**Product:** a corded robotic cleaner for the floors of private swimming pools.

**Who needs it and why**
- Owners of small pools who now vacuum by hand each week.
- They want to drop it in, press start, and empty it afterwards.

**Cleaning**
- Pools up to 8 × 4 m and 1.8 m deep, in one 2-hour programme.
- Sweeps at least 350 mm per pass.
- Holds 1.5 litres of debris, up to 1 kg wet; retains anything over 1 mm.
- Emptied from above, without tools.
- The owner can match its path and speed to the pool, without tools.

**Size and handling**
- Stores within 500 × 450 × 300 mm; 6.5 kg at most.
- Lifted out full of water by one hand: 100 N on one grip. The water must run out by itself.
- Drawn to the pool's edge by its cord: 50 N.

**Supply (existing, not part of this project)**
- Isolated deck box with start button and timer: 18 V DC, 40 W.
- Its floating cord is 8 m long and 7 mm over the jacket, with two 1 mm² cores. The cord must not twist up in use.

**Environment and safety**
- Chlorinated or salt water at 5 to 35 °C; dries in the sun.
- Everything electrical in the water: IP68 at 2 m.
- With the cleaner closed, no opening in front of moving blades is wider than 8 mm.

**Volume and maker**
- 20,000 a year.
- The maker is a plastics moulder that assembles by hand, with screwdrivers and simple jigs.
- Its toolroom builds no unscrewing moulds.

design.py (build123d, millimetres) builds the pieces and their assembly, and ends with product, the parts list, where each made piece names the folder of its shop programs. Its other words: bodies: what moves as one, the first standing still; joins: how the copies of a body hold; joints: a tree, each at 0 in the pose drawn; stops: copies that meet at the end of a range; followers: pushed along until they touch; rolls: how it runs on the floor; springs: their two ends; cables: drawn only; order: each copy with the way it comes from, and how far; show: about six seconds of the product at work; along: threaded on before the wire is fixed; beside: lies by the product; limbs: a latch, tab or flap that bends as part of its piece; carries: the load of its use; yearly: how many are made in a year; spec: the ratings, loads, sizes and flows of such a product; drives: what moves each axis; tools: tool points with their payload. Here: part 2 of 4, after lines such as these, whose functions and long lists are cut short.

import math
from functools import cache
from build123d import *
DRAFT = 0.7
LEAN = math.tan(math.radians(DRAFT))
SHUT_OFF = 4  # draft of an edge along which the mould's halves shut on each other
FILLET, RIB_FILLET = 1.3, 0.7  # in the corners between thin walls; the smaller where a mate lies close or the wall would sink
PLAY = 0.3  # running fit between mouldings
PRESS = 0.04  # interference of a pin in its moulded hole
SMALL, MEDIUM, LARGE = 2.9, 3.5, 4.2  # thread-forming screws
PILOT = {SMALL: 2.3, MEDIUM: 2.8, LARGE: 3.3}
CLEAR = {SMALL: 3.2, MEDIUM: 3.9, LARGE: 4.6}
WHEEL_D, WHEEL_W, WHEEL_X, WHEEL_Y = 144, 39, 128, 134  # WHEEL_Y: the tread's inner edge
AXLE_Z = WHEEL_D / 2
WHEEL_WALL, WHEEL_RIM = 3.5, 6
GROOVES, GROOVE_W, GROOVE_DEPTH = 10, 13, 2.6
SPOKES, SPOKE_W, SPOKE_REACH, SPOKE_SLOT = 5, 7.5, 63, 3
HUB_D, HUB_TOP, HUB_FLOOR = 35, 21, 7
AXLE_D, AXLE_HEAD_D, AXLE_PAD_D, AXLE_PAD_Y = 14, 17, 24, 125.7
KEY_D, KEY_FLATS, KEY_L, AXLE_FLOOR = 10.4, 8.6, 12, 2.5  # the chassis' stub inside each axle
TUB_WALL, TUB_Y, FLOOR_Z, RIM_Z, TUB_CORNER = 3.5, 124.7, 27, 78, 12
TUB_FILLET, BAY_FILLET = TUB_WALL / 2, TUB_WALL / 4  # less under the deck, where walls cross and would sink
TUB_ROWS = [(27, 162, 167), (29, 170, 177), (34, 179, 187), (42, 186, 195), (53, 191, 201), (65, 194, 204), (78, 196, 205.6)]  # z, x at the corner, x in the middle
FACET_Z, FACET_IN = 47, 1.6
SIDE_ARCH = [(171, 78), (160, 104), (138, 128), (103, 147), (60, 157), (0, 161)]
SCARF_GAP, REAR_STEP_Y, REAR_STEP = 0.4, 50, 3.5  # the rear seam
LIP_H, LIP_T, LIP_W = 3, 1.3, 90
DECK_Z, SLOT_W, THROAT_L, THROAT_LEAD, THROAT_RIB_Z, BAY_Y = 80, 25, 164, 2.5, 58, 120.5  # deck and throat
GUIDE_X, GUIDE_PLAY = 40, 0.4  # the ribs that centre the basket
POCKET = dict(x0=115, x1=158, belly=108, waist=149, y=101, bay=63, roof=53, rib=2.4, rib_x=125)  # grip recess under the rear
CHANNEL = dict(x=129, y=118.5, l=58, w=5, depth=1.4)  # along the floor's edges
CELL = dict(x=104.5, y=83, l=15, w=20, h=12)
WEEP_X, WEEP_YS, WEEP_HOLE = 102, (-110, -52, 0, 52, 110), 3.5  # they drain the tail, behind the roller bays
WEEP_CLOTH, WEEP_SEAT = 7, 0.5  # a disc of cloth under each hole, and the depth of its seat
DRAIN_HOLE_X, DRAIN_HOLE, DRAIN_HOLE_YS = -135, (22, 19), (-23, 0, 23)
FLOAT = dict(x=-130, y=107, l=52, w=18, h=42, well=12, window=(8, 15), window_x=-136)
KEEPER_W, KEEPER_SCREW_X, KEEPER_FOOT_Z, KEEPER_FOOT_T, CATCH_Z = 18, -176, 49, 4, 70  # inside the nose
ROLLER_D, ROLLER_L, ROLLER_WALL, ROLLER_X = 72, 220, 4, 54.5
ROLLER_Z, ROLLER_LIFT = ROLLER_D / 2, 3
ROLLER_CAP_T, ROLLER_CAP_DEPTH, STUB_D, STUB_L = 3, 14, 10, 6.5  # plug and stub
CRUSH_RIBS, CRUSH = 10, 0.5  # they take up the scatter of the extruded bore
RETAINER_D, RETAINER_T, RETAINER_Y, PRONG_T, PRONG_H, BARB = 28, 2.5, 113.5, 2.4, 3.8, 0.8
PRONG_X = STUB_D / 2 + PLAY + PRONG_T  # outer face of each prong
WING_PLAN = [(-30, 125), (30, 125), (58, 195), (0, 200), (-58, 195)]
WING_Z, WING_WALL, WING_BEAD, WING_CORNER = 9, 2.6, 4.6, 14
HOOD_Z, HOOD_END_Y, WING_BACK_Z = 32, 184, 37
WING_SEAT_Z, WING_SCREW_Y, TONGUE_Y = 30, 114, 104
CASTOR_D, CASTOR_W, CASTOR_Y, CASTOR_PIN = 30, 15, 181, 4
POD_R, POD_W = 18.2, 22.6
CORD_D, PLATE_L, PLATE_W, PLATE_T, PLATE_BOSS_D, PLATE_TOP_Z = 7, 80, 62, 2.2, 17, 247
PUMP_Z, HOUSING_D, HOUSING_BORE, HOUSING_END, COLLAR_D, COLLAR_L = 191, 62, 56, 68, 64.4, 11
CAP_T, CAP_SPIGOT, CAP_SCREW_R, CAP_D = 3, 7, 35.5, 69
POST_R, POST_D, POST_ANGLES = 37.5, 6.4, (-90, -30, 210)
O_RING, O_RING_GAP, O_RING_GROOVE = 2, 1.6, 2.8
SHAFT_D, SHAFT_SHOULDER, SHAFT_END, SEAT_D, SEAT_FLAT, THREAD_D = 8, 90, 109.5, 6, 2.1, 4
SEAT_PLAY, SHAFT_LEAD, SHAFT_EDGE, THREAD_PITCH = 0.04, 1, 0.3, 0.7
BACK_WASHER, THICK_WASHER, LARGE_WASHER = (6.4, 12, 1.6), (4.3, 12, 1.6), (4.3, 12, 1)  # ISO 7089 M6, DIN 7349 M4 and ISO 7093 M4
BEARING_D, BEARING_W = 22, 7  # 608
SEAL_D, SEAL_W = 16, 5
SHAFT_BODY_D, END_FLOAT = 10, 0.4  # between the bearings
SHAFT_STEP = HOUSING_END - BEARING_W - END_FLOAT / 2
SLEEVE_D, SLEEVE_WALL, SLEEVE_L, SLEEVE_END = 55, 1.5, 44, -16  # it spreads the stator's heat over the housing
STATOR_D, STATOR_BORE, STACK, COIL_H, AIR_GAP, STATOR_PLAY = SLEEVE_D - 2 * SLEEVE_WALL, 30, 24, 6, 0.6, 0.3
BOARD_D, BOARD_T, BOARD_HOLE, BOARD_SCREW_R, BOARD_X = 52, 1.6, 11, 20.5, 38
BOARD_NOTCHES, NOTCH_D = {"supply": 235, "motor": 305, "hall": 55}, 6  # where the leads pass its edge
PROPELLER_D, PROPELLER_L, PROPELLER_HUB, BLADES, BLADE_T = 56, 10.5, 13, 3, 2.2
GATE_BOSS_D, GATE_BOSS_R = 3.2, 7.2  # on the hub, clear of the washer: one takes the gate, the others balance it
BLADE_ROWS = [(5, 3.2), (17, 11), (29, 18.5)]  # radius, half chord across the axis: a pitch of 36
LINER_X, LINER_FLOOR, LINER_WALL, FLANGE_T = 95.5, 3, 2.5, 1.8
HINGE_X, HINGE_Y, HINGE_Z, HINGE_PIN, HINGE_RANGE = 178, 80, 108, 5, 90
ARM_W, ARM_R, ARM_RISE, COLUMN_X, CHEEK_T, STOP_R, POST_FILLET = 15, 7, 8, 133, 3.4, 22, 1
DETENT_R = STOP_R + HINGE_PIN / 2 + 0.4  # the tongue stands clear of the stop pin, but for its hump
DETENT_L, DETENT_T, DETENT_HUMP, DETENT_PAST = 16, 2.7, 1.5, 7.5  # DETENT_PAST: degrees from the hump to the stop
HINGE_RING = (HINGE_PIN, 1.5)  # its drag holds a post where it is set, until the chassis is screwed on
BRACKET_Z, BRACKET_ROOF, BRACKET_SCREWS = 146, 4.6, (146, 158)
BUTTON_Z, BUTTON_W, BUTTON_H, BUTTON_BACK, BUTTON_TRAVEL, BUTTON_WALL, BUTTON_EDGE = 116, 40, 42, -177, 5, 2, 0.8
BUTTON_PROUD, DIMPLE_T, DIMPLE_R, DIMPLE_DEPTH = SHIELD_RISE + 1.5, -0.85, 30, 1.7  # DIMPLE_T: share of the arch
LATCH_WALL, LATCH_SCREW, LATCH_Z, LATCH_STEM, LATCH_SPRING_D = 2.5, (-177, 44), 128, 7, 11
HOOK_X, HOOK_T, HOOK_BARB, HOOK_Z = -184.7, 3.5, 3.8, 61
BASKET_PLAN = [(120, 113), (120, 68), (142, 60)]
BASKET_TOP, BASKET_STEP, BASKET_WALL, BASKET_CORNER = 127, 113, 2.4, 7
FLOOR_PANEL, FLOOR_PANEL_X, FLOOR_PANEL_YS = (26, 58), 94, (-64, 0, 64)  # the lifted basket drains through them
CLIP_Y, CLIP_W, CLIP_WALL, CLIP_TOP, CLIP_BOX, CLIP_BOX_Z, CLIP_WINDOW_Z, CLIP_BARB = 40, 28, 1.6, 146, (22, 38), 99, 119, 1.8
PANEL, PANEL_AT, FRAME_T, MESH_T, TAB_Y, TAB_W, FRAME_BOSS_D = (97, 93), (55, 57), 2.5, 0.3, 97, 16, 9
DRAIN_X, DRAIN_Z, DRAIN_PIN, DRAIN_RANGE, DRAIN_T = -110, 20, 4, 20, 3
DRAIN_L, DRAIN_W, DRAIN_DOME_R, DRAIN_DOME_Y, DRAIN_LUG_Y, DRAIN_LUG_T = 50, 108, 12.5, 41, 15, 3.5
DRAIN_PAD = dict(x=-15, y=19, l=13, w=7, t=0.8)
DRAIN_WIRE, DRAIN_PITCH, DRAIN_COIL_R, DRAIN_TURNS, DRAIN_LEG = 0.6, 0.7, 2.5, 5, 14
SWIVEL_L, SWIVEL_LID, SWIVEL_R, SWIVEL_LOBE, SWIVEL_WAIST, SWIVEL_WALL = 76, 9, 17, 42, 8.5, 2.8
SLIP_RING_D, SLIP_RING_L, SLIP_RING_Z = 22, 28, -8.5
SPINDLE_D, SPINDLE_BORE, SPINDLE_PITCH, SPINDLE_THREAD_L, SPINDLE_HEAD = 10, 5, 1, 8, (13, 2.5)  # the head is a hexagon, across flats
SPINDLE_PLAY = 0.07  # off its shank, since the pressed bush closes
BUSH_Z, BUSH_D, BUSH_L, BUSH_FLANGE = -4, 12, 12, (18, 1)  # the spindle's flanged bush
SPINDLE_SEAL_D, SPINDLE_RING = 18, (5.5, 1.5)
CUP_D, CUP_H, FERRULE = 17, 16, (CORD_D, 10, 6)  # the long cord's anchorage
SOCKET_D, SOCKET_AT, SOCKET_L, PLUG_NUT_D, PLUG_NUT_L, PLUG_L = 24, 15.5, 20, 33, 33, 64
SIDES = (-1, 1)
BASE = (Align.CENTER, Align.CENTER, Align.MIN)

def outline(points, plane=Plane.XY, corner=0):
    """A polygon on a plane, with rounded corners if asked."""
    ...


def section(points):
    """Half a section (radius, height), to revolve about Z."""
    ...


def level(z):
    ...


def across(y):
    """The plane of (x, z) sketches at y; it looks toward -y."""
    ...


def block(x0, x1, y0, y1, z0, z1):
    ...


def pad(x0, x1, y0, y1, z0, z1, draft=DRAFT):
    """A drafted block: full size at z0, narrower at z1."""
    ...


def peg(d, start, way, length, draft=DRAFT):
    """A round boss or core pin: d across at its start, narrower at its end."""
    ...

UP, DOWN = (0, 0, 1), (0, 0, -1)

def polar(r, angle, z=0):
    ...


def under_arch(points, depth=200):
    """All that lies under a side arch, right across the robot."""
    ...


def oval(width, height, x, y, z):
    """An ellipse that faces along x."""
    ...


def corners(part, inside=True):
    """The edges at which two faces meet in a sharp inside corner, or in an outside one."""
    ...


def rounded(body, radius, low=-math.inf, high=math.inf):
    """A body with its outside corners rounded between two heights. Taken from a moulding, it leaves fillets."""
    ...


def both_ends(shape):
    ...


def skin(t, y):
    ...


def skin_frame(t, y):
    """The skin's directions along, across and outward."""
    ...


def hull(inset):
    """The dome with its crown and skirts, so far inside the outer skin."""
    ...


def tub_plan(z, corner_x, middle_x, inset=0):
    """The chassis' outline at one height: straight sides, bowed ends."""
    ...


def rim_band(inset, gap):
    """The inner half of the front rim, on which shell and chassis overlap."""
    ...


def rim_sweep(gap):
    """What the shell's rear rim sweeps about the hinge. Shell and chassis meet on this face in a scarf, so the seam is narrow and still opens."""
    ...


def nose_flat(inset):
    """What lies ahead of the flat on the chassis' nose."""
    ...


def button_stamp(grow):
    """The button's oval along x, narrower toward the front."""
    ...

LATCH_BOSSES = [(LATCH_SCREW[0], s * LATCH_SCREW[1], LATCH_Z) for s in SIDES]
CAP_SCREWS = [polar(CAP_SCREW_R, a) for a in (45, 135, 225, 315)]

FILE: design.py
def make_end_cap():
    """It lies on the housing's end at z = 0, and holds a bearing inside and two seals outside."""
    spigot, bearing, seal, hub_top = HOUSING_BORE / 2 - 0.1, (BEARING_D - PRESS) / 2, SEAL_D / 2, CAP_T + 2 * SEAL_W + 1
    post_l = LINER_X - HOUSING_END
    with BuildPart() as cap:
        with BuildSketch():
            Circle(CAP_D / 2)
            for r, a in [(CAP_SCREW_R, 45 + 90 * k) for k in range(4)] + [(POST_R, a) for a in POST_ANGLES]:
                with Locations(Rot(0, 0, a) * Pos(r - 2, 0)):
                    SlotCenterToCenter(4, POST_D + 0.8)
        extrude(amount=CAP_T, taper=1)
        revolve(section([(spigot + 0.1, 0), (spigot + 0.1, -O_RING_GROOVE + 0.1), (spigot - 0.1, -O_RING_GROOVE), (spigot - 0.2, 1 - CAP_SPIGOT), (spigot - 0.7, -CAP_SPIGOT), (spigot - 2.3, -CAP_SPIGOT), (spigot - 2.4, 0)]), Axis.Z)
        add([peg(BEARING_D + 6, (0, 0, 0), DOWN, BEARING_W), peg(SEAL_D + 5.6, (0, 0, CAP_T), UP, hub_top - CAP_T)])
        fillet(corners(cap.part).filter_by(lambda edge: (edge @ 0 - Vector(0, 0, (edge @ 0).Z)).length < spigot - 1), FILLET)  # the hubs' roots and the spigot's inside
        revolve(section([(0, -BEARING_W), (bearing + 0.5, -BEARING_W), (bearing, 0.5 - BEARING_W), (bearing, 0), (bearing - 1.8, 0), (bearing - 1.8, 0.6), (SHAFT_D / 2 + 0.5, 0.6), (SHAFT_D / 2 + 0.5, CAP_T),
                         (seal - 0.1, CAP_T), (seal, hub_top - 0.6), (seal + 0.3, hub_top), (0, hub_top)]), Axis.Z, mode=Mode.SUBTRACT)
        for a in POST_ANGLES:
            add(peg(POST_D + 0.3, polar(POST_R, a, CAP_T), UP, post_l - CAP_T, 0.55))
            add([peg(PILOT[SMALL], polar(POST_R, a, post_l), DOWN, 11, 0.5), peg(3.2, polar(POST_R, a), UP, post_l - 11, 0.5)], mode=Mode.SUBTRACT)
        add([peg(CLEAR[SMALL], at, UP, CAP_T, 0) for at in CAP_SCREWS], mode=Mode.SUBTRACT)
    return cap.part


PROPELLER_X = SHAFT_SHOULDER + BACK_WASHER[2]
SHAFT_NECK = PROPELLER_X + PROPELLER_L  # the seat ends with the hub, so the nut is tightened on steel
FLAT_START, THREAD_END = SHAFT_SHOULDER + 1, SHAFT_NECK + 1  # the thread runs out under the washer


def make_pump_shaft():
    """Its journals slide into the bearings; a step at each takes the thrust."""
    body, r, seat, thread = SHAFT_BODY_D / 2, SHAFT_D / 2, (SEAT_D - SEAT_PLAY) / 2, THREAD_D / 2
    half = [(body, SHAFT_STEP), (r, SHAFT_STEP), (r, SHAFT_SHOULDER - SHAFT_LEAD), (r - SHAFT_EDGE, SHAFT_SHOULDER), (seat, SHAFT_SHOULDER), (seat, SHAFT_NECK - SHAFT_LEAD / 2),
            (seat - SHAFT_EDGE / 2, SHAFT_NECK), (thread, SHAFT_NECK), (thread, SHAFT_END - 0.5), (thread - 0.5, SHAFT_END), (0, SHAFT_END)]
    with BuildPart() as shaft:
        revolve(section(half + [(u, -v) for u, v in half[::-1]]), Axis.Z)
        add([block(SEAT_FLAT, r, -r, r, s * FLAT_START, s * SHAFT_NECK) for s in SIDES], mode=Mode.SUBTRACT)
    return shaft.part


CHORD_ZS = (BLADE_T / 2 + 0.5, PROPELLER_L - BLADE_T / 2 - 0.5)  # at a blade's two edges


def blade_section(r, half_chord):
    low, high = ([(r, s * half_chord, z + e * BLADE_T / 2) for s, z in zip(SIDES, CHORD_ZS)] for e in SIDES)
    return Wire.make_polygon(low + high[::-1])


def make_propeller():
    blade = Solid.make_loft([blade_section(*row) for row in BLADE_ROWS])
    with BuildPart() as propeller:
        with PolarLocations(0, BLADES):
            add(blade)
        Cylinder(PROPELLER_D / 2, PROPELLER_L, align=BASE, mode=Mode.INTERSECT)
        with BuildSketch():
            Circle(PROPELLER_HUB / 2)
            with PolarLocations(GATE_BOSS_R, BLADES, 180 / BLADES):
                Circle(GATE_BOSS_D / 2)
            fillet(vertices().filter_by(lambda v: abs(v.Y) > 0.1 and v.center().length < GATE_BOSS_R), RIB_FILLET)
        extrude(amount=PROPELLER_L, taper=0.55)
        with BuildSketch():
            Circle(SEAT_D / 2 + 0.03)
            split(bisect_by=Plane.YZ.offset(SEAT_FLAT + 0.04), keep=Keep.BOTTOM)
        extrude(amount=PROPELLER_L, mode=Mode.SUBTRACT)
        Cylinder(SEAT_D / 2 + 0.03, 0.8, align=BASE, mode=Mode.SUBTRACT)
    return propeller.part


def make_stator_sleeve():
    with BuildPart() as sleeve:
        Cylinder(SLEEVE_D / 2, SLEEVE_L, align=BASE)
        Cylinder(STATOR_D / 2, SLEEVE_L, align=BASE, mode=Mode.SUBTRACT)
    return sleeve.part


def make_driver_board():
    with BuildPart() as board:
        with BuildSketch():
            Circle(BOARD_D / 2)
            Circle(BOARD_HOLE / 2, mode=Mode.SUBTRACT)
            with Locations(*[(s * BOARD_SCREW_R, 0) for s in SIDES]):
                Circle(CLEAR[SMALL] / 2, mode=Mode.SUBTRACT)
            with Locations(*[polar(BOARD_D / 2, a) for a in BOARD_NOTCHES.values()]):
                Circle(NOTCH_D / 2, mode=Mode.SUBTRACT)
        extrude(amount=BOARD_T)
    return board.part


# ---- Latch
LATCH_BACK = BUTTON_BACK + BUTTON_TRAVEL  # inner face of the frame's back wall
SPRING_SEAT = -190


def make_latch_button():
    hook_top, low = HOOK_Z + 9 - PLAY, BUTTON_Z - BUTTON_H / 2
    with BuildPart() as button:
        add(button_stamp(0))
        chamfer(edges().sort_by(Axis.X)[-1], BUTTON_EDGE)  # it clears the fillet in the frame
        add(hull(-BUTTON_PROUD), mode=Mode.INTERSECT)
        with BuildPart(mode=Mode.SUBTRACT):
            add(button_stamp(-BUTTON_WALL))
            add(hull(BUTTON_WALL + 1.1 - BUTTON_PROUD), mode=Mode.INTERSECT)
        fillet(corners(button.part), FILLET)
        add(peg(LATCH_STEM, (LATCH_BACK + LATCH_WALL, 0, BUTTON_Z), (-1, 0, 0), 30, -0.55))
        add(pad(-1, 1, -LATCH_SPRING_D / 2 - 0.5, LATCH_SPRING_D / 2 + 0.5, 0, 9.5, -DRAFT).moved(Plane((SPRING_SEAT, 0, BUTTON_Z), (0, 0, 1), (-1, 0, 0)).location))
        add(peg(PILOT[MEDIUM], (LATCH_BACK + LATCH_WALL, 0, BUTTON_Z), (-1, 0, 0), 29, 0.5), mode=Mode.SUBTRACT)
        hook = [(HOOK_X, low + 1.2), (HOOK_X + HOOK_T, low + 1.2), (HOOK_X + HOOK_T, HOOK_Z + 0.1), (HOOK_X + 1.5, HOOK_Z), (HOOK_X - HOOK_BARB, hook_top - 1), (HOOK_X - HOOK_BARB, hook_top - 0.1), (HOOK_X, hook_top)]
        with BuildPart():
            extrude(outline(hook, across(0)), KEEPER_W / 2, both=True)
            extrude(outline([(HOOK_X + HOOK_T, s * (KEEPER_W / 2 - 1)) for s in SIDES] + [(HOOK_X - HOOK_BARB, s * (KEEPER_W / 2 - 1.2)) for s in SIDES[::-1]], level(HOOK_Z)), 50, mode=Mode.INTERSECT)
        with Locations(skin(DIMPLE_T, 0) + skin_frame(DIMPLE_T, 0)[2] * (DIMPLE_R + BUTTON_PROUD - DIMPLE_DEPTH)):
            Sphere(DIMPLE_R, mode=Mode.SUBTRACT)
    return button.part


def hook_notch():
    """The hook's way in the latch frame. Its flanks lean, since the mould shuts off on them."""
    mouth, half = HOOK_X + HOOK_T, KEEPER_W / 2 + 0.5
    return pad(-5, 5, -half, half, 0, LATCH_BACK - mouth, SHUT_OFF).moved(Plane((mouth, 0, BUTTON_Z - BUTTON_H / 2), (0, 0, 1), (1, 0, 0)).location)


def make_latch_frame():
    back, mouth = LATCH_BACK + LATCH_WALL, HOOK_X + HOOK_T
    grown = lambda grow, x: oval(BUTTON_W + 2 * grow, BUTTON_H + 2 * grow, x, 0, BUTTON_Z)
    guide = PLAY + (BUTTON_BACK + 200) * LEAN
    with BuildPart() as frame:
        add(Solid.make_loft([grown(guide + LATCH_WALL, back), grown(guide + LATCH_WALL + 0.15, mouth)], True))
        extrude(outline([(mouth, LATCH_Z - 3), (back, LATCH_Z - 2.9), (back, LATCH_Z - 0.1), (mouth, LATCH_Z)], across(0)), LATCH_SCREW[1] + 4.5, both=True)
        add(Solid.make_loft([grown(guide, LATCH_BACK), grown(guide + 0.12, mouth)], True), mode=Mode.SUBTRACT)
        fillet(corners(frame.part), FILLET)
        add(hook_notch(), mode=Mode.SUBTRACT)
        add(peg(LATCH_STEM + 2 * PLAY, (LATCH_BACK, 0, BUTTON_Z), (1, 0, 0), LATCH_WALL, 0), mode=Mode.SUBTRACT)
        add([peg(CLEAR[MEDIUM], at, DOWN, 4, 0) for at in LATCH_BOSSES], mode=Mode.SUBTRACT)
    return frame.part


KEEPER_TAB = [(-197.6, 47.5), (-188.9, 35.6), (-186.4, 37.4), (-195.1, 49.3)]


def make_latch_keeper():
    stem = HOOK_X - HOOK_BARB - PLAY
    with BuildPart() as keeper:
        with BuildSketch(across(0)):
            add(outline(KEEPER_TAB))
            add(outline([(stem - 3.2, 42), (stem, 39.5), (stem, CATCH_Z), (HOOK_X - PLAY, CATCH_Z), (HOOK_X - PLAY, CATCH_Z + 1.5), (stem - 1, CATCH_Z + 6), (stem - 3.2, CATCH_Z + 6)]))
            add(outline([(stem - 1, KEEPER_FOOT_Z), (KEEPER_SCREW_X + 5, KEEPER_FOOT_Z), (KEEPER_SCREW_X + 5, KEEPER_FOOT_Z + KEEPER_FOOT_T), (stem - 1, KEEPER_FOOT_Z + KEEPER_FOOT_T)]))
        extrude(amount=KEEPER_W / 2, both=True, taper=0.55)
        add(peg(CLEAR[MEDIUM], (KEEPER_SCREW_X, 0, KEEPER_FOOT_Z), UP, KEEPER_FOOT_T, 0), mode=Mode.SUBTRACT)
    return keeper.part


# ---- Shell hinges, about their pin
STOP_OPEN = (-math.sqrt(STOP_R**2 - (ARM_R + HINGE_PIN / 2) ** 2), -ARM_R - HINGE_PIN / 2)  # under the post's arm
STOP_ANGLE = math.degrees(math.atan2(STOP_OPEN[1], STOP_OPEN[0]))
STOP_AT = polar(STOP_R, STOP_ANGLE + HINGE_RANGE)[:2]
CHEEK_Y = ARM_W / 2 + PLAY

def bracket_cheek():
    top, front, back = BRACKET_Z - HINGE_Z, BRACKET_SCREWS[0] - HINGE_X - 6, BRACKET_SCREWS[1] - HINGE_X + 5
    low = STOP_AT[1] - 5.5
    return [(front, top), (back, top), (-2, 17), (7.5, 3), (STOP_AT[0] + 5.5, low + 2), (STOP_AT[0] + 3, low), (STOP_AT[0] - 4.5, low), (-8, -2), (-20, 15), (front - 0.1, top - 7)]


def make_hinge_bracket():
    cheek, outer = bracket_cheek(), CHEEK_Y + CHEEK_T
    top, low = max(z for _, z in cheek), min(z for _, z in cheek)
    with BuildPart() as bracket:
        extrude(outline(cheek, across(0)), outer + 1, both=True)
        with BuildSketch(Plane.YZ):
            add(outline([(-outer + 0.2, top), (outer - 0.2, top), (outer + 0.35, low), (-outer - 0.35, low)]))
            add(outline([(-CHEEK_Y + 0.3, top - BRACKET_ROOF), (CHEEK_Y - 0.3, top - BRACKET_ROOF), (CHEEK_Y + 0.22, low), (-CHEEK_Y - 0.22, low)]), mode=Mode.SUBTRACT)
        extrude(amount=50, both=True, mode=Mode.INTERSECT)
        add([peg(HINGE_PIN - PRESS, (x, -20, z), (0, 1, 0), 40, 0) for x, z in ((0, 0), STOP_AT)], mode=Mode.SUBTRACT)
        add([peg(CLEAR[MEDIUM], (x - HINGE_X, 0, top), DOWN, BRACKET_ROOF, 0) for x in BRACKET_SCREWS], mode=Mode.SUBTRACT)
    return bracket.part


POST_FOOT = POCKET["roof"] + TUB_WALL - HINGE_Z


def on_detent(out, along):
    """A place (x, z) at the tongue: outward from the hinge pin through the hump, and along the stop pin's way."""
    return tuple((Rot(0, 0, STOP_ANGLE + DETENT_PAST) * Pos(out, along)).position)[:2]


def detent_notch(grow):
    """The tongue is rooted in it, inside the arm."""
    near, far = DETENT_R - 1.5 - grow, DETENT_R + DETENT_T + 1.5 + grow
    return outline([on_detent(*p) for p in ((near, 0), (near, -DETENT_L - grow), (far, -DETENT_L - grow), (far, 0))], across(0))


def make_hinge_post():
    column, knee = COLUMN_X - HINGE_X, STOP_OPEN[0]
    shape = lambda r, foot, end: outline([(end, r - 1.6), (knee, r + ARM_RISE), (column - r + 5, r + ARM_RISE), (column - r, r + ARM_RISE - 5), (column - r, foot + 1.5), (column - r + 1.5, foot), (column + r - 1.5, foot),
                                          (column + r, foot + 1.5), (column + r, -r - 4), (column + r + 4, -r), (-12, -r), (end, 1.6 - r)], across(0))
    with BuildPart() as post:
        extrude(shape(ARM_R, POST_FOOT, 0), ARM_W / 2, both=True, taper=0.55)
        pocket = shape(ARM_R - 2.6, POST_FOOT + 3, -3).cut(detent_notch(2.6)).face()
        for s in SIDES:  # cored to an I
            extrude(Pos(0, s * 1.4, 0) * pocket, ARM_W / 2, dir=(0, s, 0), taper=-DRAFT, mode=Mode.SUBTRACT)
        fillet(corners(post.part).filter_by(lambda edge: abs(edge.center().Y) < 2), POST_FILLET)
        add([peg(2 * ARM_R - 3, (0, 0, 0), (0, s, 0), ARM_W / 2, 0.55) for s in SIDES])
        extrude(detent_notch(0), ARM_W, both=True, taper=-0.55, mode=Mode.SUBTRACT)
        face, crest, root = DETENT_R, STOP_R + HINGE_PIN / 2 - DETENT_HUMP, -DETENT_L - 1
        tongue = [(face, root), (face, -2.9), (crest, -0.2), (crest, 0.2), (face - 0.3, 2.4), (face + 1.2, 2.4), (face + 1.7, -2.9), (face + DETENT_T, root)]
        extrude(outline([on_detent(*p) for p in tongue], across(0)), ARM_W / 2 - 0.5, both=True, taper=0.55)  # the stop pin clicks past its 35 degree flanks as the shell opens
        add(peg(8.4, (column, 0, POST_FOOT), UP, 19, 0))
        add(peg(PILOT[LARGE], (column, 0, POST_FOOT), UP, 16, 0.5), mode=Mode.SUBTRACT)
        add(peg(HINGE_PIN + PLAY, (0, -10, 0), (0, 1, 0), 20, 0), mode=Mode.SUBTRACT)
        add(peg(HINGE_PIN + 1.6 * HINGE_RING[1], (0, ARM_W / 2, 0), (0, -1, 0), HINGE_RING[1] + 0.4, 0), mode=Mode.SUBTRACT)
    return post.part


# ---- Chassis
def tub(inset):
    rows = [(z + inset * (1 - k / (len(TUB_ROWS) - 1)) ** 1.5, a, b) for k, (z, a, b) in enumerate(TUB_ROWS)]
    return Solid.make_loft([tub_plan(z, a, b, inset) for z, a, b in rows])


def bay(profile, half_length):
    """A pocket that is open below: a profile (x, z) carried across, with drafted ends."""
    ends = outline([(s * (half_length + (FLOOR_Z - z) * LEAN), z) for s, z in ((-1, 0), (1, 0), (1, 100), (-1, 100))], Plane.YZ.offset(-200))
    return Solid.extrude(Pos(0, -150, 0) * profile, (0, 300, 0)) & Solid.extrude(ends, (400, 0, 0))


def vault(x0, roof):
    """The section of a roller's bay from x0 outward."""
    r = roof - ROLLER_Z - 2
    reach = ROLLER_X + r
    corners = [(reach, 0, ROLLER_Z + 2), (reach + 0.4, 0, 10), (x0 - 0.4, 0, 10), (x0 + 0.4, 0, roof), (ROLLER_X, 0, roof)]
    crown = Edge.make_three_point_arc(corners[4], (ROLLER_X + r * math.sqrt(0.5), 0, ROLLER_Z + 2 + r * math.sqrt(0.5)), corners[0])
    return Face(Wire([*Wire.make_polygon(corners, close=False).edges(), crown]))


def grip_recess(grow):
    p = POCKET

    def rim(z):
        out = grow - (z - FLOOR_Z) * LEAN
        x0, x1, y = p["x0"] - out, p["x1"] + out, p["y"] + out
        bow = lambda x, middle, s: Edge.make_three_point_arc((x, -s * p["bay"], z), (middle, 0, z), (x, s * p["bay"], z))
        end = lambda a, b, s: Wire.make_polygon([(a, s * p["bay"], z), (a, s * y, z), (b, s * y, z), (b, s * p["bay"], z)], close=False).edges()
        return Wire([bow(x1, p["waist"] + out, 1), *end(x1, x0, 1), bow(x0, p["belly"] - out, -1), *end(x0, x1, -1)])

    return Solid.make_loft([rim(FLOOR_Z - 1), rim(p["roof"] + grow)], True)


def recess_ribs(side):
    """They part a cell for the post's screw from the grip."""
    p, half = POCKET, POCKET["rib"] / 2
    y, roof = side * p["bay"], p["roof"] + 1
    return [pad(p["belly"], p["x1"] + 2, y - half, y + half, roof, FLOOR_Z + 1, 0.55), pad(p["rib_x"] - half, p["rib_x"] + half, y, side * (p["y"] + 2), roof, FLOOR_Z + 4, 0.55)]


def post_socket(side):
    """A funnel that leads a hinge post's foot onto its screw hole, between two long ribs"""
    y, floor, long, wide = side * HINGE_Y, HINGE_Z + POST_FOOT, ARM_R + 0.2, ARM_W / 2 + 0.2
    ribs = [pad(POCKET["x0"] - 2, POCKET["x1"] + 2, y + e * (wide + 1.6), y + e * (wide + 3.8), floor - 3, floor + 10) for e in SIDES]
    walls = pad(COLUMN_X - long - 4.4, COLUMN_X + long + 4.4, y - wide - 4.4, y + wide + 4.4, floor - 1, floor + 11).fuse(*ribs)
    return walls.cut(pad(COLUMN_X - long, COLUMN_X + long, y - wide, y + wide, floor, floor + 12, -13))


def axle_key(grow=0):
    """A stub with two flats; z points outward from the axle's pad."""
    length, flat = KEY_L + grow, KEY_FLATS / 2 + grow
    return peg(KEY_D + 2 * grow, (0, 0, 0), UP, length, 0.55) & pad(-flat, flat, -KEY_D, KEY_D, 0, length, 0.55)


def throat_lead():
    x, y = SLOT_W / 2 - 0.5, THROAT_L / 2
    return pad(-x, x, -y, y, DECK_Z - THROAT_LEAD, DECK_Z, -45)


def grip_cell(side, grow):
    c = CELL
    return pad(c["x"] - c["l"] / 2 - grow, c["x"] + c["l"] / 2 + grow, side * (c["y"] - c["w"] / 2 - grow), side * (c["y"] + c["w"] / 2 + grow), FLOOR_Z - 1, FLOOR_Z + c["h"] + grow)


def float_well(grow, draft):
    """The foam is pressed into it."""
    x, y, l, w = FLOAT["x"], FLOAT["y"], FLOAT["l"] / 2 + grow, FLOAT["w"] / 2 + grow
    return pad(x - l, x + l, y - w, y + w, FLOOR_Z + TUB_WALL, FLOOR_Z + TUB_WALL + FLOAT["well"], draft)


def keeper_window(grow=0):
    return pad(KEEPER_TAB[0][0] - 0.2 - grow, KEEPER_TAB[2][0] + 0.2 + grow, -KEEPER_W / 2 - 0.2 - grow, KEEPER_W / 2 + 0.2 + grow, 30, 60, -0.55)


def rear_relief():
    """Room for the shell's rim as it swings."""
    sweep = rim_sweep(SCARF_GAP)
    front = HINGE_X - math.hypot(TUB_ROWS[-1][1] - HINGE_X, HINGE_Z - RIM_Z) - SCARF_GAP - 0.1
    return [sweep, pad(front, HINGE_X, -WHEEL_Y, WHEEL_Y, HINGE_Z - 3, HINGE_Z + 25, -1)]


def floor_holes():
    """The drain's three ports, the float's window, the weep holes and the holes of the hinge posts' screws."""
    ports = [(DRAIN_HOLE_X, y, *DRAIN_HOLE) for y in DRAIN_HOLE_YS] + [(FLOAT["window_x"], FLOAT["y"], *FLOAT["window"])]
    holes = [pad(x - l / 2, x + l / 2, y - w / 2, y + w / 2, FLOOR_Z, FLOOR_Z + TUB_WALL, -1) for x, y, l, w in ports]
    holes += [peg(WEEP_HOLE, (WEEP_X, y, FLOOR_Z), UP, TUB_WALL + TUB_FILLET, -1) for y in WEEP_YS]
    holes += [peg(WEEP_CLOTH + 2 * PLAY, (WEEP_X, y, FLOOR_Z), UP, WEEP_SEAT) for y in WEEP_YS]  # seats of the cloth
    return holes + [peg(CLEAR[LARGE], (COLUMN_X, s * HINGE_Y, POCKET["roof"]), UP, TUB_WALL, 0) for s in SIDES]


AXLES = [(e * WHEEL_X, s) for e in SIDES for s in SIDES]
HUBS = [Pos(x, 0, AXLE_Z) * Rot(-90 * s, 0, 0) for x, s in AXLES]  # z points outward
ROOF_Z = DECK_Z - TUB_WALL


def side_lead_ins():
    """A bevel on the outer edge of each arch, which leads the skirt over it."""
    arch_edge = Edge.make_spline([Vector(x, 0, z) for x, z in SIDE_ARCH] + [Vector(-x, 0, z) for x, z in SIDE_ARCH[-2::-1]])
    rings = []
    for k in range(25):
        at, along = arch_edge @ (k / 24), arch_edge % (k / 24)
        out = Vector(along.Z, 0, -along.X)
        face = lambda rise, inset: at + out * rise + Vector(0, TUB_Y - (at.Z - RIM_Z) * LEAN * 0.76 - inset, 0)
        rings.append(Wire.make_polygon([face(-4, -0.5), face(1, 2), face(1, -0.5)]))
    bevel = Solid.make_loft(rings)
    return both_ends(bevel)


def tub_room():
    """The chassis' inside between its side walls: over the floor, the roller vaults with the deck, and the grip recess."""
    side, top, reach = TUB_Y - TUB_WALL - 0.6, SIDE_ARCH[-1][1] + 5, TUB_ROWS[-1][2] + 5
    with BuildPart(mode=Mode.PRIVATE) as room:
        add(pad(-reach, reach, -side, side, FLOOR_Z + TUB_WALL, top, -0.6))
        add([bay(v, TUB_Y + 5) for v in both_ends(vault(-1, DECK_Z))], mode=Mode.SUBTRACT)
        add([rounded(hump, TUB_FILLET + TUB_WALL, FLOOR_Z) for hump in (grip_recess(TUB_WALL), *(grip_cell(s, TUB_WALL) for s in SIDES))], mode=Mode.SUBTRACT)
        fillet(corners(room.part, inside=False).filter_by(lambda edge: abs(edge.center().X) < reach - 1 and edge.center().Z < DECK_Z + 1), TUB_FILLET)
    return room.part


def basket_guides():
    wall, face = TUB_Y - TUB_WALL + 1.5, BASKET_PLAN[0][1] + GUIDE_PLAY
    guide = outline([(face, RIM_Z), (face + 0.35, BASKET_STEP), (wall, BASKET_TOP + 2), (wall, RIM_Z)], Plane.YZ)
    return [rib for e in SIDES for rib in both_ends(Solid.extrude(guide, (e * 2 * GUIDE_X, 0, 0)) & pad(e * GUIDE_X - 1.4, e * GUIDE_X + 1.4, 0, TUB_Y, RIM_Z, BASKET_TOP + 2, 0.55))]


def suction_slot():
    """Ribs part the throat, in which the basket's spigot sits, from a cell at each end; there a web carries the boss of the wing's screw."""
    with BuildPart(mode=Mode.PRIVATE) as slot:
        add(pad(-SLOT_W / 2, SLOT_W / 2, -BAY_Y, BAY_Y, FLOOR_Z, ROOF_Z, 0.55))
        split(bisect_by=level(WING_SEAT_Z))
        for s in SIDES:
            add([pad(-SLOT_W, SLOT_W, s * WING_SCREW_Y - 1, s * WING_SCREW_Y + 1, WING_SEAT_Z, ROOF_Z + 1, -0.55),
                 pad(-SLOT_W, SLOT_W, s * THROAT_L / 2, s * (THROAT_L / 2 + 2.8), ROOF_Z, THROAT_RIB_Z, 0.55)], mode=Mode.SUBTRACT)
        fillet(corners(slot.part, inside=False).filter_by(lambda edge: abs(edge.center().Y) > THROAT_L / 2 + 2 and edge.center().Z > WING_SEAT_Z + 1), BAY_FILLET)
        add([peg(8, (0, s * WING_SCREW_Y, WING_SEAT_Z), UP, 50, -0.55) for s in SIDES], mode=Mode.SUBTRACT)
        add(pad(-SLOT_W / 2, SLOT_W / 2, -TUB_Y - 2, TUB_Y + 2, FLOOR_Z, WING_SEAT_Z, 0.55))
    return slot.part


def make_chassis():
    with BuildPart() as chassis:
        add(tub(0))
        with BuildPart():  # the arched sides
            add(pad(-HINGE_X, HINGE_X, -TUB_Y, TUB_Y, RIM_Z, SIDE_ARCH[-1][1] + 1, DRAFT * 0.76))
            add(under_arch(SIDE_ARCH), mode=Mode.INTERSECT)
            add(side_lead_ins(), mode=Mode.SUBTRACT)
        with BuildPart(mode=Mode.SUBTRACT):
            add([tub(TUB_WALL), block(-HINGE_X, HINGE_X, -TUB_Y, TUB_Y, RIM_Z, SIDE_ARCH[-1][1] + 1)])
            add(tub_room(), mode=Mode.INTERSECT)
            add(peg(8, (KEEPER_SCREW_X, 0, KEEPER_FOOT_Z), DOWN, 20, -DRAFT), mode=Mode.SUBTRACT)
            add(float_well(2, DRAFT).cut(float_well(-0.45, -DRAFT)), mode=Mode.SUBTRACT)
            add([nose_flat(TUB_WALL - 0.5), *(post_socket(s) for s in SIDES), *basket_guides()], mode=Mode.SUBTRACT)
        add(rim_band(TUB_WALL - LIP_T, 0).cut(rim_band(TUB_WALL, 1)))
        add([*rear_relief(), nose_flat(0)], mode=Mode.SUBTRACT)
        for s in SIDES:
            top = TUB_Y - (RIM_Z - FACET_Z) * LEAN
            extrude(outline([(s * (top + FACET_IN), 2 * FACET_Z - FLOOR_Z), (s * (top - FACET_IN), FLOOR_Z), (s * (top + FACET_IN), FLOOR_Z)], Plane.YZ), 200, both=True, mode=Mode.SUBTRACT)
        # roller bays and the suction slot
        add([*both_ends(rounded(bay(vault(SLOT_W / 2 + TUB_WALL, ROOF_Z), BAY_Y), BAY_FILLET, FLOOR_Z - 10)), suction_slot()], mode=Mode.SUBTRACT)
        add([block(0.5 - SLOT_W / 2, SLOT_W / 2 - 0.5, -THROAT_L / 2, THROAT_L / 2, ROOF_Z, DECK_Z), throat_lead()], mode=Mode.SUBTRACT)
        for e in SIDES:
            for s in SIDES:  # the retainers' channels
                for k in SIDES:
                    x = e * ROLLER_X + k * (PRONG_X + 0.2)
                    add(pad(x - k * 0.1, x + k * 2.7, s * (RETAINER_Y + RETAINER_T + 0.2), s * (BAY_Y + 1), ROOF_Z + 0.5, FLOOR_Z, 0.52))
                add(block(e * ROLLER_X - PRONG_X - 0.1, e * ROLLER_X + PRONG_X + 0.1, s * (RETAINER_Y + RETAINER_T - 0.1), s * (RETAINER_Y + RETAINER_T + PRONG_H + 0.1), ROOF_Z - 2, DECK_Z + 1), mode=Mode.SUBTRACT)
        for s in SIDES:
            add([peg(PILOT[MEDIUM], (0, s * WING_SCREW_Y, WING_SEAT_Z), UP, 14, 0.5), peg(4.4, (0, s * WING_SCREW_Y, DECK_Z), DOWN, DECK_Z - WING_SEAT_Z - 16, 0.5)], mode=Mode.SUBTRACT)
            add(rounded(grip_cell(s, 0), TUB_FILLET, FLOOR_Z), mode=Mode.SUBTRACT)
            y = s * (DRAIN_LUG_Y + DRAIN_LUG_T / 2)
            with BuildPart():  # the drain flap's lugs
                add(pad(DRAIN_X - 5, DRAIN_X + 5, y - DRAIN_LUG_T / 2, y + DRAIN_LUG_T / 2, FLOOR_Z + 1, DRAIN_Z - 5))
                chamfer(edges().filter_by(Axis.Y).group_by(Axis.Z)[0], 2.5)
                add(peg(DRAIN_PIN - PRESS, (DRAIN_X, -30, DRAIN_Z), (0, 1, 0), 60, 0), mode=Mode.SUBTRACT)
        add(rounded(grip_recess(0).cut(*(rib for s in SIDES for rib in recess_ribs(s))), TUB_FILLET, FLOOR_Z + 5), mode=Mode.SUBTRACT)
        with BuildSketch(level(FLOOR_Z)):
            with GridLocations(2 * CHANNEL["x"], 2 * CHANNEL["y"], 2, 2):
                SlotOverall(CHANNEL["l"], CHANNEL["w"])
        extrude(amount=CHANNEL["depth"], mode=Mode.SUBTRACT)
        with Locations(*[hub * Pos(0, 0, AXLE_PAD_Y) for hub in HUBS]):
            add([peg(AXLE_PAD_D, (0, 0, 0), DOWN, 2.5, -3), axle_key()])
            add(peg(PILOT[LARGE], (0, 0, KEY_L), DOWN, KEY_L + 2.5, 0.5), mode=Mode.SUBTRACT)
        add([*floor_holes(), keeper_window(), peg(PILOT[MEDIUM], (KEEPER_SCREW_X, 0, KEEPER_FOOT_Z), DOWN, 16, 0.5)], mode=Mode.SUBTRACT)
    return chassis.part


def make_trim_float():
    f = FLOAT
    with BuildPart() as foam:
        add(pad(-f["l"] / 2, f["l"] / 2, -f["w"] / 2, f["w"] / 2, 0, f["h"], 1))
        fillet(edges().filter_by(Axis.Y).group_by(Axis.Z)[-1], 12)
        x = f["window_x"] - f["x"]
        add(pad(x - f["window"][0] / 2, x + f["window"][0] / 2, -f["window"][1] / 2, f["window"][1] / 2, 0, -TUB_WALL, 1))
    return foam.part


# ---- Wheels: z points outward from the tread's inner edge
WHEEL_HEEL = AXLE_PAD_Y + PLAY - WHEEL_Y  # the inner end of the hub


def dish(drop):
    """The wheel's hollow outer side, so far behind its face."""
    rim = WHEEL_D / 2 - WHEEL_RIM
    points = [(HUB_D / 2 - 1, 3.5 - drop), (40, 21 - drop), (rim + drop * 0.3, WHEEL_W - 1 - drop)]
    curve = Edge.make_three_point_arc(*[(r, 0, z) for r, z in points])
    return curve


def make_wheel():
    r, hub, bore = WHEEL_D / 2, HUB_D / 2, AXLE_D / 2 + 0.2
    face, back = dish(0), dish(WHEEL_WALL * 1.25)
    point = lambda u, v: Vector(u, 0, v)
    rim = [face @ 1, point((face @ 1).X + 0.8, WHEEL_W), point(r - 1.2, WHEEL_W), point(r - 0.4, WHEEL_W - 0.8), point(r, 0), point(r - WHEEL_WALL, 0), point(r - WHEEL_WALL - 0.35, (back @ 1).Z), back @ 1]
    with BuildPart() as wheel:
        revolve(Face(Wire([face, back, *Wire.make_polygon(rim, close=False).edges(), Edge.make_line(face @ 0, back @ 0)])), Axis.Z)
        spoke = outline([(hub - 1, HUB_TOP - 1), (SPOKE_REACH, 34.8), (SPOKE_REACH, 33.5), (40, 19), (hub - 1, 1.5)], across(SPOKE_W))
        with BuildPart(mode=Mode.PRIVATE) as rib:
            extrude(spoke, 2 * SPOKE_W, dir=(0, -1, 0))
            add(pad(0, r, -SPOKE_W / 2 - 0.3, SPOKE_W / 2 + 0.3, 0, WHEEL_W), mode=Mode.INTERSECT)
        with BuildPart(mode=Mode.PRIVATE) as core:
            extrude(outline([(hub + 0.5, -1), (hub + 0.8, HUB_TOP - 3.6), (SPOKE_REACH - 10, 28.4), (SPOKE_REACH - 9.6, -1)], across(SPOKE_W)), 2 * SPOKE_W, dir=(0, -1, 0))
            add(pad(0, r, -SPOKE_SLOT / 2 - 0.2, SPOKE_SLOT / 2 + 0.2, -1, WHEEL_W), mode=Mode.INTERSECT)
        with PolarLocations(0, SPOKES):
            add(rib.part)
            add([core.part, peg(3, (hub + 6.5, 0, HUB_TOP + 0.2), UP, 3, 0)], mode=Mode.SUBTRACT)
        with PolarLocations(0, GROOVES):
            with BuildPart(mode=Mode.PRIVATE) as backing:
                add(pad(r - WHEEL_WALL - GROOVE_DEPTH, r - 2, -GROOVE_W / 2 - 2, GROOVE_W / 2 + 2, WHEEL_W - 2.5, 0))
            add(backing.part)
            floor = r - GROOVE_DEPTH - 0.3
            notch = lambda z: Wire.make_polygon([(floor - z * LEAN, s * (GROOVE_W / 2 - 1.2 + z * LEAN), z) for s in SIDES] + [(r + 1, s * (GROOVE_W / 2 + 0.6 + z * LEAN), z) for s in SIDES[::-1]])
            add(Solid.make_loft([notch(-1), notch(WHEEL_W + 1)], True), mode=Mode.SUBTRACT)
        revolve(section([(bore + 0.08, WHEEL_HEEL), (bore + 2.8, WHEEL_HEEL), (bore + 3, HUB_FLOOR - 3), (hub - 2.9, HUB_FLOOR - 3), (hub - 2.8, 0), (hub + 0.2, 0), (hub - 0.05, HUB_TOP - 0.6), (hub - 0.6, HUB_TOP), (hub - 3.1, HUB_TOP),
                         (hub - 3.6, HUB_TOP - 0.6), (hub - 3.8, HUB_FLOOR), (bore + 0.08, HUB_FLOOR), (bore, 0)]), Axis.Z)
    return wheel.part


AXLE_L = HUB_FLOOR - WHEEL_HEEL + 2 * PLAY + 1  # room for hub, play and washer


def make_axle():
    """A flanged sleeve, keyed on the chassis' stub; its end lies on the pad at z = 0, and the screw's head deep in its flange."""
    r, head, top, seat = AXLE_D / 2, AXLE_HEAD_D / 2, AXLE_L + 2.8, KEY_L + AXLE_FLOOR
    with BuildPart() as axle:
        revolve(section([(0, 0), (r - 0.5, 0), (r - 0.16, 0.4), (r, AXLE_L), (head, AXLE_L), (head - 0.1, top - 0.8), (head - 1, top), (4.5, top), (4.4, seat), (0, seat)]), Axis.Z)
        add([axle_key(0.1), peg(CLEAR[LARGE], (0, 0, KEY_L), UP, AXLE_FLOOR, 0)], mode=Mode.SUBTRACT)
    return axle.part


# ---- Rollers
def make_roller_tube():
    with BuildPart() as tube:
        Cylinder(ROLLER_D / 2, ROLLER_L)
        Cylinder(ROLLER_D / 2 - ROLLER_WALL, ROLLER_L, mode=Mode.SUBTRACT)
    return tube.part


def make_roller_cap():
    """It lies on the tube's end at z = 0; water floods the roller between its ribs."""
    r, plug, top = ROLLER_D / 2, ROLLER_D / 2 - ROLLER_WALL - CRUSH, ROLLER_CAP_T
    with BuildPart() as cap:
        revolve(section([(plug - 2.9, 0), (plug - 2.7, -ROLLER_CAP_DEPTH), (plug - 0.7, -ROLLER_CAP_DEPTH), (plug - 0.13, 1 - ROLLER_CAP_DEPTH), (plug, 0), (r - 0.3, 0), (r - 0.4, top - 1), (r - 1.4, top), (plug - 2.9, top)]), Axis.Z)
        revolve(section([(3, 0), (12, 0), (12, top), (STUB_D / 2, top), (STUB_D / 2 - 0.06, top + STUB_L - 0.5), (STUB_D / 2 - 0.5, top + STUB_L), (0, top + STUB_L), (0, top + STUB_L - 2), (2.9, top + STUB_L - 2)]), Axis.Z)
        with PolarLocations(0, 10):
            add([block(11, plug - 2, -1.2, 1.2, 0, top), pad(11.5, plug - 2, -1, 1, 0, -8)])
        crush_rib = lambda z, rise: Wire.make_polygon([(plug - 1, -1.4, z), (plug + rise, -0.3, z), (plug + rise, 0.3, z), (plug - 1, 1.4, z)])
        with PolarLocations(0, CRUSH_RIBS):  # the cement softens them, and they give to the bore
            add(Solid.make_loft([crush_rib(0, CRUSH - 0.02), crush_rib(4 - ROLLER_CAP_DEPTH, CRUSH - 0.14), crush_rib(1.5 - ROLLER_CAP_DEPTH, -0.3)], True))
    return cap.part


def make_roller_retainer():
    """x along the robot, y up from the roller's axis, z outward. The slot lets the roller rise."""
    slot, roof, deck = STUB_D + 2 * PLAY, ROOF_Z - ROLLER_Z, DECK_Z - ROLLER_Z
    with BuildPart() as retainer:
        Cylinder(RETAINER_D / 2, RETAINER_T, align=BASE)
        with BuildSketch(level(RETAINER_T)):
            for s in SIDES:
                prong = [(PRONG_X - PRONG_T, -9), (PRONG_X, -9), (PRONG_X, deck), (PRONG_X + BARB, deck), (PRONG_X + BARB, deck + 0.8), (PRONG_X - 0.8, deck + 4), (PRONG_X - PRONG_T, deck + 4)]
                add(outline([(s * x, y) for x, y in prong]))
            with Locations((0, -slot / 2 - PRONG_T / 2), (0, slot / 2 + ROLLER_LIFT + PRONG_T / 2)):
                Rectangle(slot, PRONG_T)
            stem, plug = PRONG_T / 2, slot / 2 - BARB  # its head stops the deck's hole between the prongs, but for gaps under 1 mm in which they spring
            half = [(stem, slot / 2 + ROLLER_LIFT + 1), (stem, roof - 3), (plug, roof), (plug, deck)]
            add(outline(half + [(-x, y) for x, y in half[::-1]]))
        extrude(amount=PRONG_H, taper=0.55)
        extrude(outline([(-1.5, RETAINER_D / 2 - 2), (1.5, RETAINER_D / 2 - 2), (1.5, roof), (-1.5, roof)]), RETAINER_T)  # stands against the bay's roof
        with BuildSketch():
            with Locations((0, ROLLER_LIFT / 2)):
                SlotCenterToCenter(ROLLER_LIFT, slot, 90)
        extrude(amount=RETAINER_T, mode=Mode.SUBTRACT)
    return retainer.part


# ---- Suction wings, drawn for +y
def wing_plan(inset, z):
    left, right, tip_right, tip, tip_left = [(x, y, 0) for x, y in WING_PLAN]
    plan = Face(Wire([Edge.make_three_point_arc(tip_right, tip, tip_left), *Wire.make_polygon([tip_left, left, right, tip_right], close=False).edges()]))
    plan = plan.fillet_2d(WING_CORNER, [v for v in plan.vertices() if v.Y > CASTOR_Y])
    return Pos(0, 0, z) * Face(plan.outer_wire().offset_2d(-inset) if inset else plan.outer_wire())


def hood(inset):
    base = WING_Z - 2
    rings = []
    for y, half_width, top in ((WING_PLAN[0][1] + 1 + inset * 0.6, 28.3, HOOD_Z), (HOOD_END_Y, 38, WING_Z + WING_WALL - 0.5)):
        ends = [(s * (half_width - inset * 1.1), y, base) for s in SIDES]
        rings.append(Wire([Edge.make_three_point_arc(ends[0], (0, y + (top - base) * LEAN, max(top - inset * 1.1, base + 1)), ends[1]), Edge.make_line(ends[1], ends[0])]))
    return Solid.make_loft(rings, True)


def arch_pod(r, width, base):
    """A round-topped housing about the wing wheel's axis."""
    z = CASTOR_D / 2
    ends = [(r, 0, z + 0.3), (r + 0.25, 0, base), (-r - 0.25, 0, base), (-r, 0, z + 0.3)]
    face = Face(Wire([*Wire.make_polygon(ends, close=False).edges(), Edge.make_three_point_arc(ends[3], (0, 0, z + r), ends[0])]))
    return Solid.extrude(Pos(0, CASTOR_Y - width, 0) * face, (0, 2 * width, 0)) & pad(-40, 40, CASTOR_Y - width / 2, CASTOR_Y + width / 2, base, 50)


def tongue_lean():
    """The tongue's open end leans, since the mould shuts off on it."""
    return pad(-SLOT_W, SLOT_W, TONGUE_Y, HOOD_END_Y, WING_Z, WING_SEAT_Z + 1, SHUT_OFF)


def make_wing():
    root, half = WING_PLAN[1][1], WING_PLAN[1][0]
    tongue = SLOT_W / 2 - 0.3
    with BuildPart() as wing:
        add([hood(0).split(level(WING_Z)), pad(-half, half, root, root + WING_WALL + 0.3, WING_Z, WING_BACK_Z, 0.55)])
        fillet(corners(wing.part).sort_by(Axis.Z)[-1], FILLET)  # between the hood and its back
        extrude(wing_plan(0, WING_Z), WING_WALL, dir=UP)
        pod = arch_pod(POD_R, POD_W, WING_Z)
        add(pod.fillet(3, [e for e in pod.edges() if abs(e.center().Y - CASTOR_Y) > POD_W / 3 and e.center().Z > WING_Z + 1]))
        fillet(corners(wing.part).filter_by(lambda edge: edge.center().Y > HOOD_END_Y), FILLET)  # round the pod
        add(arch_pod(5, POD_W + 5, WING_Z))
        with BuildPart():  # the bead round the rim
            extrude(wing_plan(0, WING_Z - 2), 5.9, dir=UP)
            extrude(wing_plan(WING_BEAD, WING_Z - 2), 5.9, dir=UP, mode=Mode.SUBTRACT)
            fillet(edges().group_by(Axis.Z)[0] + edges().group_by(Axis.Z)[-1], WING_BEAD / 2 - 0.3)
            add(block(4 - half, half - 4, root - 1, root + WING_BEAD + 1, 0, 20), mode=Mode.SUBTRACT)
        add(pad(-tongue - 0.2, tongue + 0.2, TONGUE_Y - 1, root + 1.5, WING_Z, WING_SEAT_Z) & tongue_lean())  # the tongue, a channel that enters the suction slot
        channel = pad(2.4 - tongue, tongue - 2.4, TONGUE_Y - 1, root + 5, WING_Z - 1, WING_SEAT_Z - WING_WALL - 0.4)
        add([rounded(room, FILLET, WING_Z + 3) for room in (hood(WING_WALL), arch_pod(POD_R - WING_WALL, POD_W - 2 * WING_WALL, WING_Z - 1), channel)], mode=Mode.SUBTRACT)
        fillet(corners(wing.part).filter_by(lambda edge: abs(edge.center().Y - root) < 0.5 and abs(edge.center().X) < tongue + 1), RIB_FILLET)  # the tongue's root
        add(peg(CLEAR[MEDIUM], (0, WING_SCREW_Y, WING_SEAT_Z), DOWN, 4, 0), mode=Mode.SUBTRACT)
        add(peg(CASTOR_PIN - PRESS, (0, CASTOR_Y + POD_W, CASTOR_D / 2), (0, -1, 0), POD_W + 13, 0), mode=Mode.SUBTRACT)
    return wing.part


def make_wing_wheel():
    r, w, hub, bore = CASTOR_D / 2, CASTOR_W / 2, POD_W / 2 - WING_WALL - 0.4, (CASTOR_PIN + PLAY) / 2
    half = [(bore, 0), (bore + 0.08, hub), (bore + 1.8, hub), (bore + 2, 1.2), (r - 2.3, 1.2), (r - 2.1, w), (r - 0.6, w), (r - 0.08, w - 0.6), (r, 0)]
    with BuildPart() as wheel:
        revolve(section(half + [(u, -v) for u, v in half[-2:0:-1]]), Axis.Z)
        fillet(corners(wheel.part), FILLET)
    return wheel.part

# ---- Swivel: z along the cord, from the joint of case and lid toward the robot
def swivel_plan(inset):
    """A barrel for the slip ring between two floats."""
    with BuildSketch(mode=Mode.PRIVATE) as plan:
        near, far = SWIVEL_WAIST, SWIVEL_R
        Circle(far)
        slope = math.degrees(math.acos((far - near) / (SWIVEL_LOBE - SWIVEL_R + 3)))
        flank = [(SWIVEL_R - 3 - polar(near, slope)[0], polar(near, slope)[1]), (SWIVEL_LOBE - polar(far, slope)[0], polar(far, slope)[1])]
        with PolarLocations(0, 2):
            add([outline(flank + [(u, -v) for u, v in flank[::-1]]), Pos(SWIVEL_LOBE, 0) * Face(Wire.make_circle(far))])
        fillet(vertices().filter_by(lambda v: abs(v.X) < SWIVEL_R and abs(v.Y) > 1), FILLET)  # at the waists
    return Face(plan.sketch.face().outer_wire().offset_2d(-inset)) if inset else plan.sketch.face()


SWIVEL_FLOOR, SWIVEL_ROOF = SWIVEL_WALL - SWIVEL_L, SWIVEL_LID - SWIVEL_WALL
SPINDLE_SEAT, SPINDLE_END = BUSH_Z - BUSH_FLANGE[1], SOCKET_AT + SPINDLE_THREAD_L
SPINDLE_CHAMFER = (SPINDLE_HEAD[0] - 0.2, SPINDLE_HEAD[0] + 2.2, 0.4)  # two diameters and the drop: it keeps the head's corners off the bush


def cup_room(inset):
    """The long cord ends in this cup, behind a crimped ferrule."""
    return rounded(peg(CUP_D - 4 - 2 * inset, (0, 0, SWIVEL_FLOOR), UP, CUP_H - 20 * inset, -DRAFT), FILLET, high=SWIVEL_FLOOR + 1)


def make_swivel_case():
    with BuildPart() as case:
        add(drafted(swivel_plan(0), -SWIVEL_L))
        add(drafted(swivel_plan(SWIVEL_WALL), SWIVEL_FLOOR), mode=Mode.SUBTRACT)
        add(peg(CUP_D, (0, 0, SWIVEL_FLOOR), UP, CUP_H))
        fillet(corners(case.part), FILLET)
        add([cup_room(0), peg(CORD_D + 0.1, (0, 0, -SWIVEL_L), UP, SWIVEL_WALL, 0)], mode=Mode.SUBTRACT)
    return case.part


def make_cord_potting():
    """Resin that seals the cup round jacket and ferrule."""
    with BuildPart() as resin:
        add(cup_room(0.03))
        add([peg(d, (0, 0, SWIVEL_FLOOR), UP, length, 0) for d, length in ((CORD_D, CUP_H), (FERRULE[1] + 0.06, FERRULE[2] + 0.03))], mode=Mode.SUBTRACT)
    return resin.part


def make_swivel_lid():
    with BuildPart() as lid:
        add(drafted(swivel_plan(0), SWIVEL_LID))
        add(drafted(swivel_plan(SWIVEL_WALL + 0.15), -2.5))  # spigot
        add(drafted(Pos(0, 0, -2.5) * swivel_plan(SWIVEL_WALL + 1.3), SWIVEL_ROOF + 2.5), mode=Mode.SUBTRACT)
        top, mouth, seat, seal, bore = SWIVEL_LID + SEAL_W + 1, SLIP_RING_Z - 12, SLIP_RING_D / 2 + 0.07, SPINDLE_SEAL_D / 2, (BUSH_D - PRESS) / 2
        add([peg(SPINDLE_SEAL_D + 5, (0, 0, SWIVEL_LID), UP, SEAL_W + 1), peg(SLIP_RING_D + 5.6, (0, 0, SWIVEL_ROOF), DOWN, SWIVEL_ROOF + 2.5)])
        fillet(corners(lid.part).filter_by(lambda edge: edge.center().Z > 1), FILLET)
        add(peg(SLIP_RING_D + 5, (0, 0, -2.5), DOWN, -2.5 - mouth))  # the slip ring's sleeve
        hub = BUSH_D / 2 + 2.5  # it holds the bush, whose flange takes the spindle's pull
        revolve(section([(0, mouth), (seat + 0.11, mouth), (seat - 0.13, SWIVEL_ROOF), (hub + 0.12, SWIVEL_ROOF), (hub, BUSH_Z), (bore + 0.5, BUSH_Z), (bore + 0.07, BUSH_Z + 0.4),
                         (bore - 0.05, SWIVEL_LID), (seal - 0.06, SWIVEL_LID), (seal, top - 0.6), (seal + 0.3, top), (0, top)]), Axis.Z, mode=Mode.SUBTRACT)
        with PolarLocations(0, 2):  # the slip ring stands on these ribs
            add(pad(seat - 1.4, seat + 1, -1.2, 1.2, SWIVEL_ROOF, SLIP_RING_Z))
    return lid.part


def make_swivel_spindle():
    """It takes the cord's pull and bending into the lid, past the slip ring; the leads run through it. A box spanner holds its head while the socket is tightened."""
    r, bore, foot = (SPINDLE_D - SPINDLE_PLAY) / 2, SPINDLE_BORE / 2, SPINDLE_SEAT - SPINDLE_HEAD[1]
    face, rim, drop = SPINDLE_CHAMFER
    with BuildPart() as spindle:
        with BuildSketch(level(foot)):
            RegularPolygon(SPINDLE_HEAD[0] / 2, 6, major_radius=False)
        extrude(amount=SPINDLE_END - foot)
        revolve(section([(bore, foot), (rim / 2, foot), (rim / 2, SPINDLE_SEAT - drop), (face / 2, SPINDLE_SEAT), (r, SPINDLE_SEAT), (r, SPINDLE_END - 0.5), (r - 0.5, SPINDLE_END), (bore, SPINDLE_END)]),
                Axis.Z, mode=Mode.INTERSECT)
    return spindle.part


# ---- Drain flap, about its pin
DRAIN_TOP = FLOOR_Z - DRAIN_Z
DRAIN_BARREL_TOP = DRAIN_TOP - 1.9


def make_drain_flap():
    knuckle = DRAIN_LUG_Y - PLAY
    with BuildPart() as flap:
        with BuildSketch(level(DRAIN_TOP)):
            Ellipse(DRAIN_L, DRAIN_W / 2)
            split(bisect_by=Plane.YZ.offset(-1), keep=Keep.BOTTOM)
            with Locations(*[(0, s * (knuckle + DRAIN_LUG_T / 2 + PLAY)) for s in SIDES]):
                Rectangle(15, DRAIN_LUG_T + 2 * PLAY + 0.4, mode=Mode.SUBTRACT)
        extrude(amount=-DRAIN_T)
        with BuildSketch(level(DRAIN_TOP - DRAIN_T)):
            with Locations(*[(DRAIN_PAD["x"], s * DRAIN_PAD["y"]) for s in SIDES]):
                Rectangle(DRAIN_PAD["l"], DRAIN_PAD["w"])
        extrude(amount=-DRAIN_PAD["t"])
        with BuildSketch(across(0), mode=Mode.PRIVATE) as barrel:
            Circle(4.4)
            add(outline([(-4.39, -0.2), (4.39, -0.2), (4.55, DRAIN_BARREL_TOP), (-4.55, DRAIN_BARREL_TOP)]))
        add(Solid.extrude(Pos(0, -knuckle - 1, 0) * barrel.sketch.face(), (0, 2 * knuckle + 2, 0)) & pad(-9, 9, -knuckle - 0.07, knuckle + 0.07, DRAIN_TOP, -5, 0.55))
        for inset, mode in ((0, Mode.ADD), (DRAIN_T - 0.6, Mode.SUBTRACT)):
            with Locations(*[(0, s * DRAIN_DOME_Y, DRAIN_TOP + 0.3) for s in SIDES]):
                Sphere(DRAIN_DOME_R - inset, rotation=(0, -90, 0), mode=mode)
        for angle, relief in ((0, 0), (DRAIN_RANGE / 2, 0.15), (DRAIN_RANGE, 0)):  # its two stops on the floor's underside
            split(bisect_by=Plane.XY.rotated((0, angle, 0)).offset(DRAIN_TOP - relief), keep=Keep.BOTTOM)
        add(peg(DRAIN_PIN + PLAY, (0, -knuckle - 1, 0), (0, 1, 0), 2 * knuckle + 2, 0), mode=Mode.SUBTRACT)
        add([peg(DRAIN_PIN + 0.8, (0, s * DRAIN_W / 2, 0), (0, -s, 0), DRAIN_W / 2 - knuckle - 1, 0) for s in SIDES], mode=Mode.SUBTRACT)  # the pin's way in
    return flap.part


DRAIN_LEG_ANGLES = (5, 18)  # the legs rise to the flap and to the chassis


def drain_spring_path():
    """Five turns about y, without the legs."""
    front, rear = (math.radians(a) for a in DRAIN_LEG_ANGLES)
    turns = DRAIN_TURNS - (front + rear) / math.tau
    start = Vector(math.sin(front), 0, math.cos(front))
    return Wire([Edge.make_helix(DRAIN_PITCH, DRAIN_PITCH * turns, DRAIN_COIL_R)]).moved(Plane((0, 0, 0), start, (0, 1, 0)).location).edge()


def drain_leg(coil, end):
    """The direction of a leg, square to the coil's axis."""
    return Vector((coil % end).X, 0, (coil % end).Z).normalized()


def make_drain_spring():
    coil = drain_spring_path()
    with BuildPart() as spring:
        with BuildSketch(Plane(coil @ 0, z_dir=coil % 0)):
            Circle(DRAIN_WIRE / 2)
        sweep(path=coil, is_frenet=True)
        add([peg(DRAIN_WIRE - 0.01, coil @ end - drain_leg(coil, end) * s * 0.1, drain_leg(coil, end) * s, DRAIN_LEG + 0.1, 0) for end, s in enumerate(SIDES)])
    return spring.part


# ---- Basket and screen
def basket_plan(inset, z):
    quarter = [(x, y) for x, y in BASKET_PLAN]
    half = quarter + [(x, -y) for x, y in quarter[::-1]]
    plan = outline(half + [(-x, -y) for x, y in half], corner=BASKET_CORNER)
    return Pos(0, 0, z) * (Face(plan.outer_wire().offset_2d(-inset)) if inset else plan)


def drafted(plan, height):
    """A plan drawn up or down, narrower at its far end."""
    return Solid.extrude_taper(plan if plan.normal_at().Z * height > 0 else -plan, Vector(0, 0, height), DRAFT)


CLIP_PLACES = [Rot(0, 0, a) * Pos(BASKET_PLAN[-1][0], s * CLIP_Y, 0) for a in (0, 180) for s in SIDES]
CLIP_OUT = CLIP_BOX[0] - BASKET_WALL  # inner face of a clip's box
FLOOR_MESH = (FLOOR_PANEL[0] + 10, 2 * FLOOR_PANEL_YS[-1] + FLOOR_PANEL[1] + 10)
FLOOR_MESH_Z = DECK_Z + BASKET_WALL - MESH_T
FLOOR_MESH_PLACES = [Pos(e * FLOOR_PANEL_X, 0, FLOOR_MESH_Z) for e in SIDES]
SPIGOT_X, SPIGOT_Y, SPIGOT_Z = SLOT_W / 2 - 0.8, THROAT_L / 2 - PLAY, ROOF_Z - 1
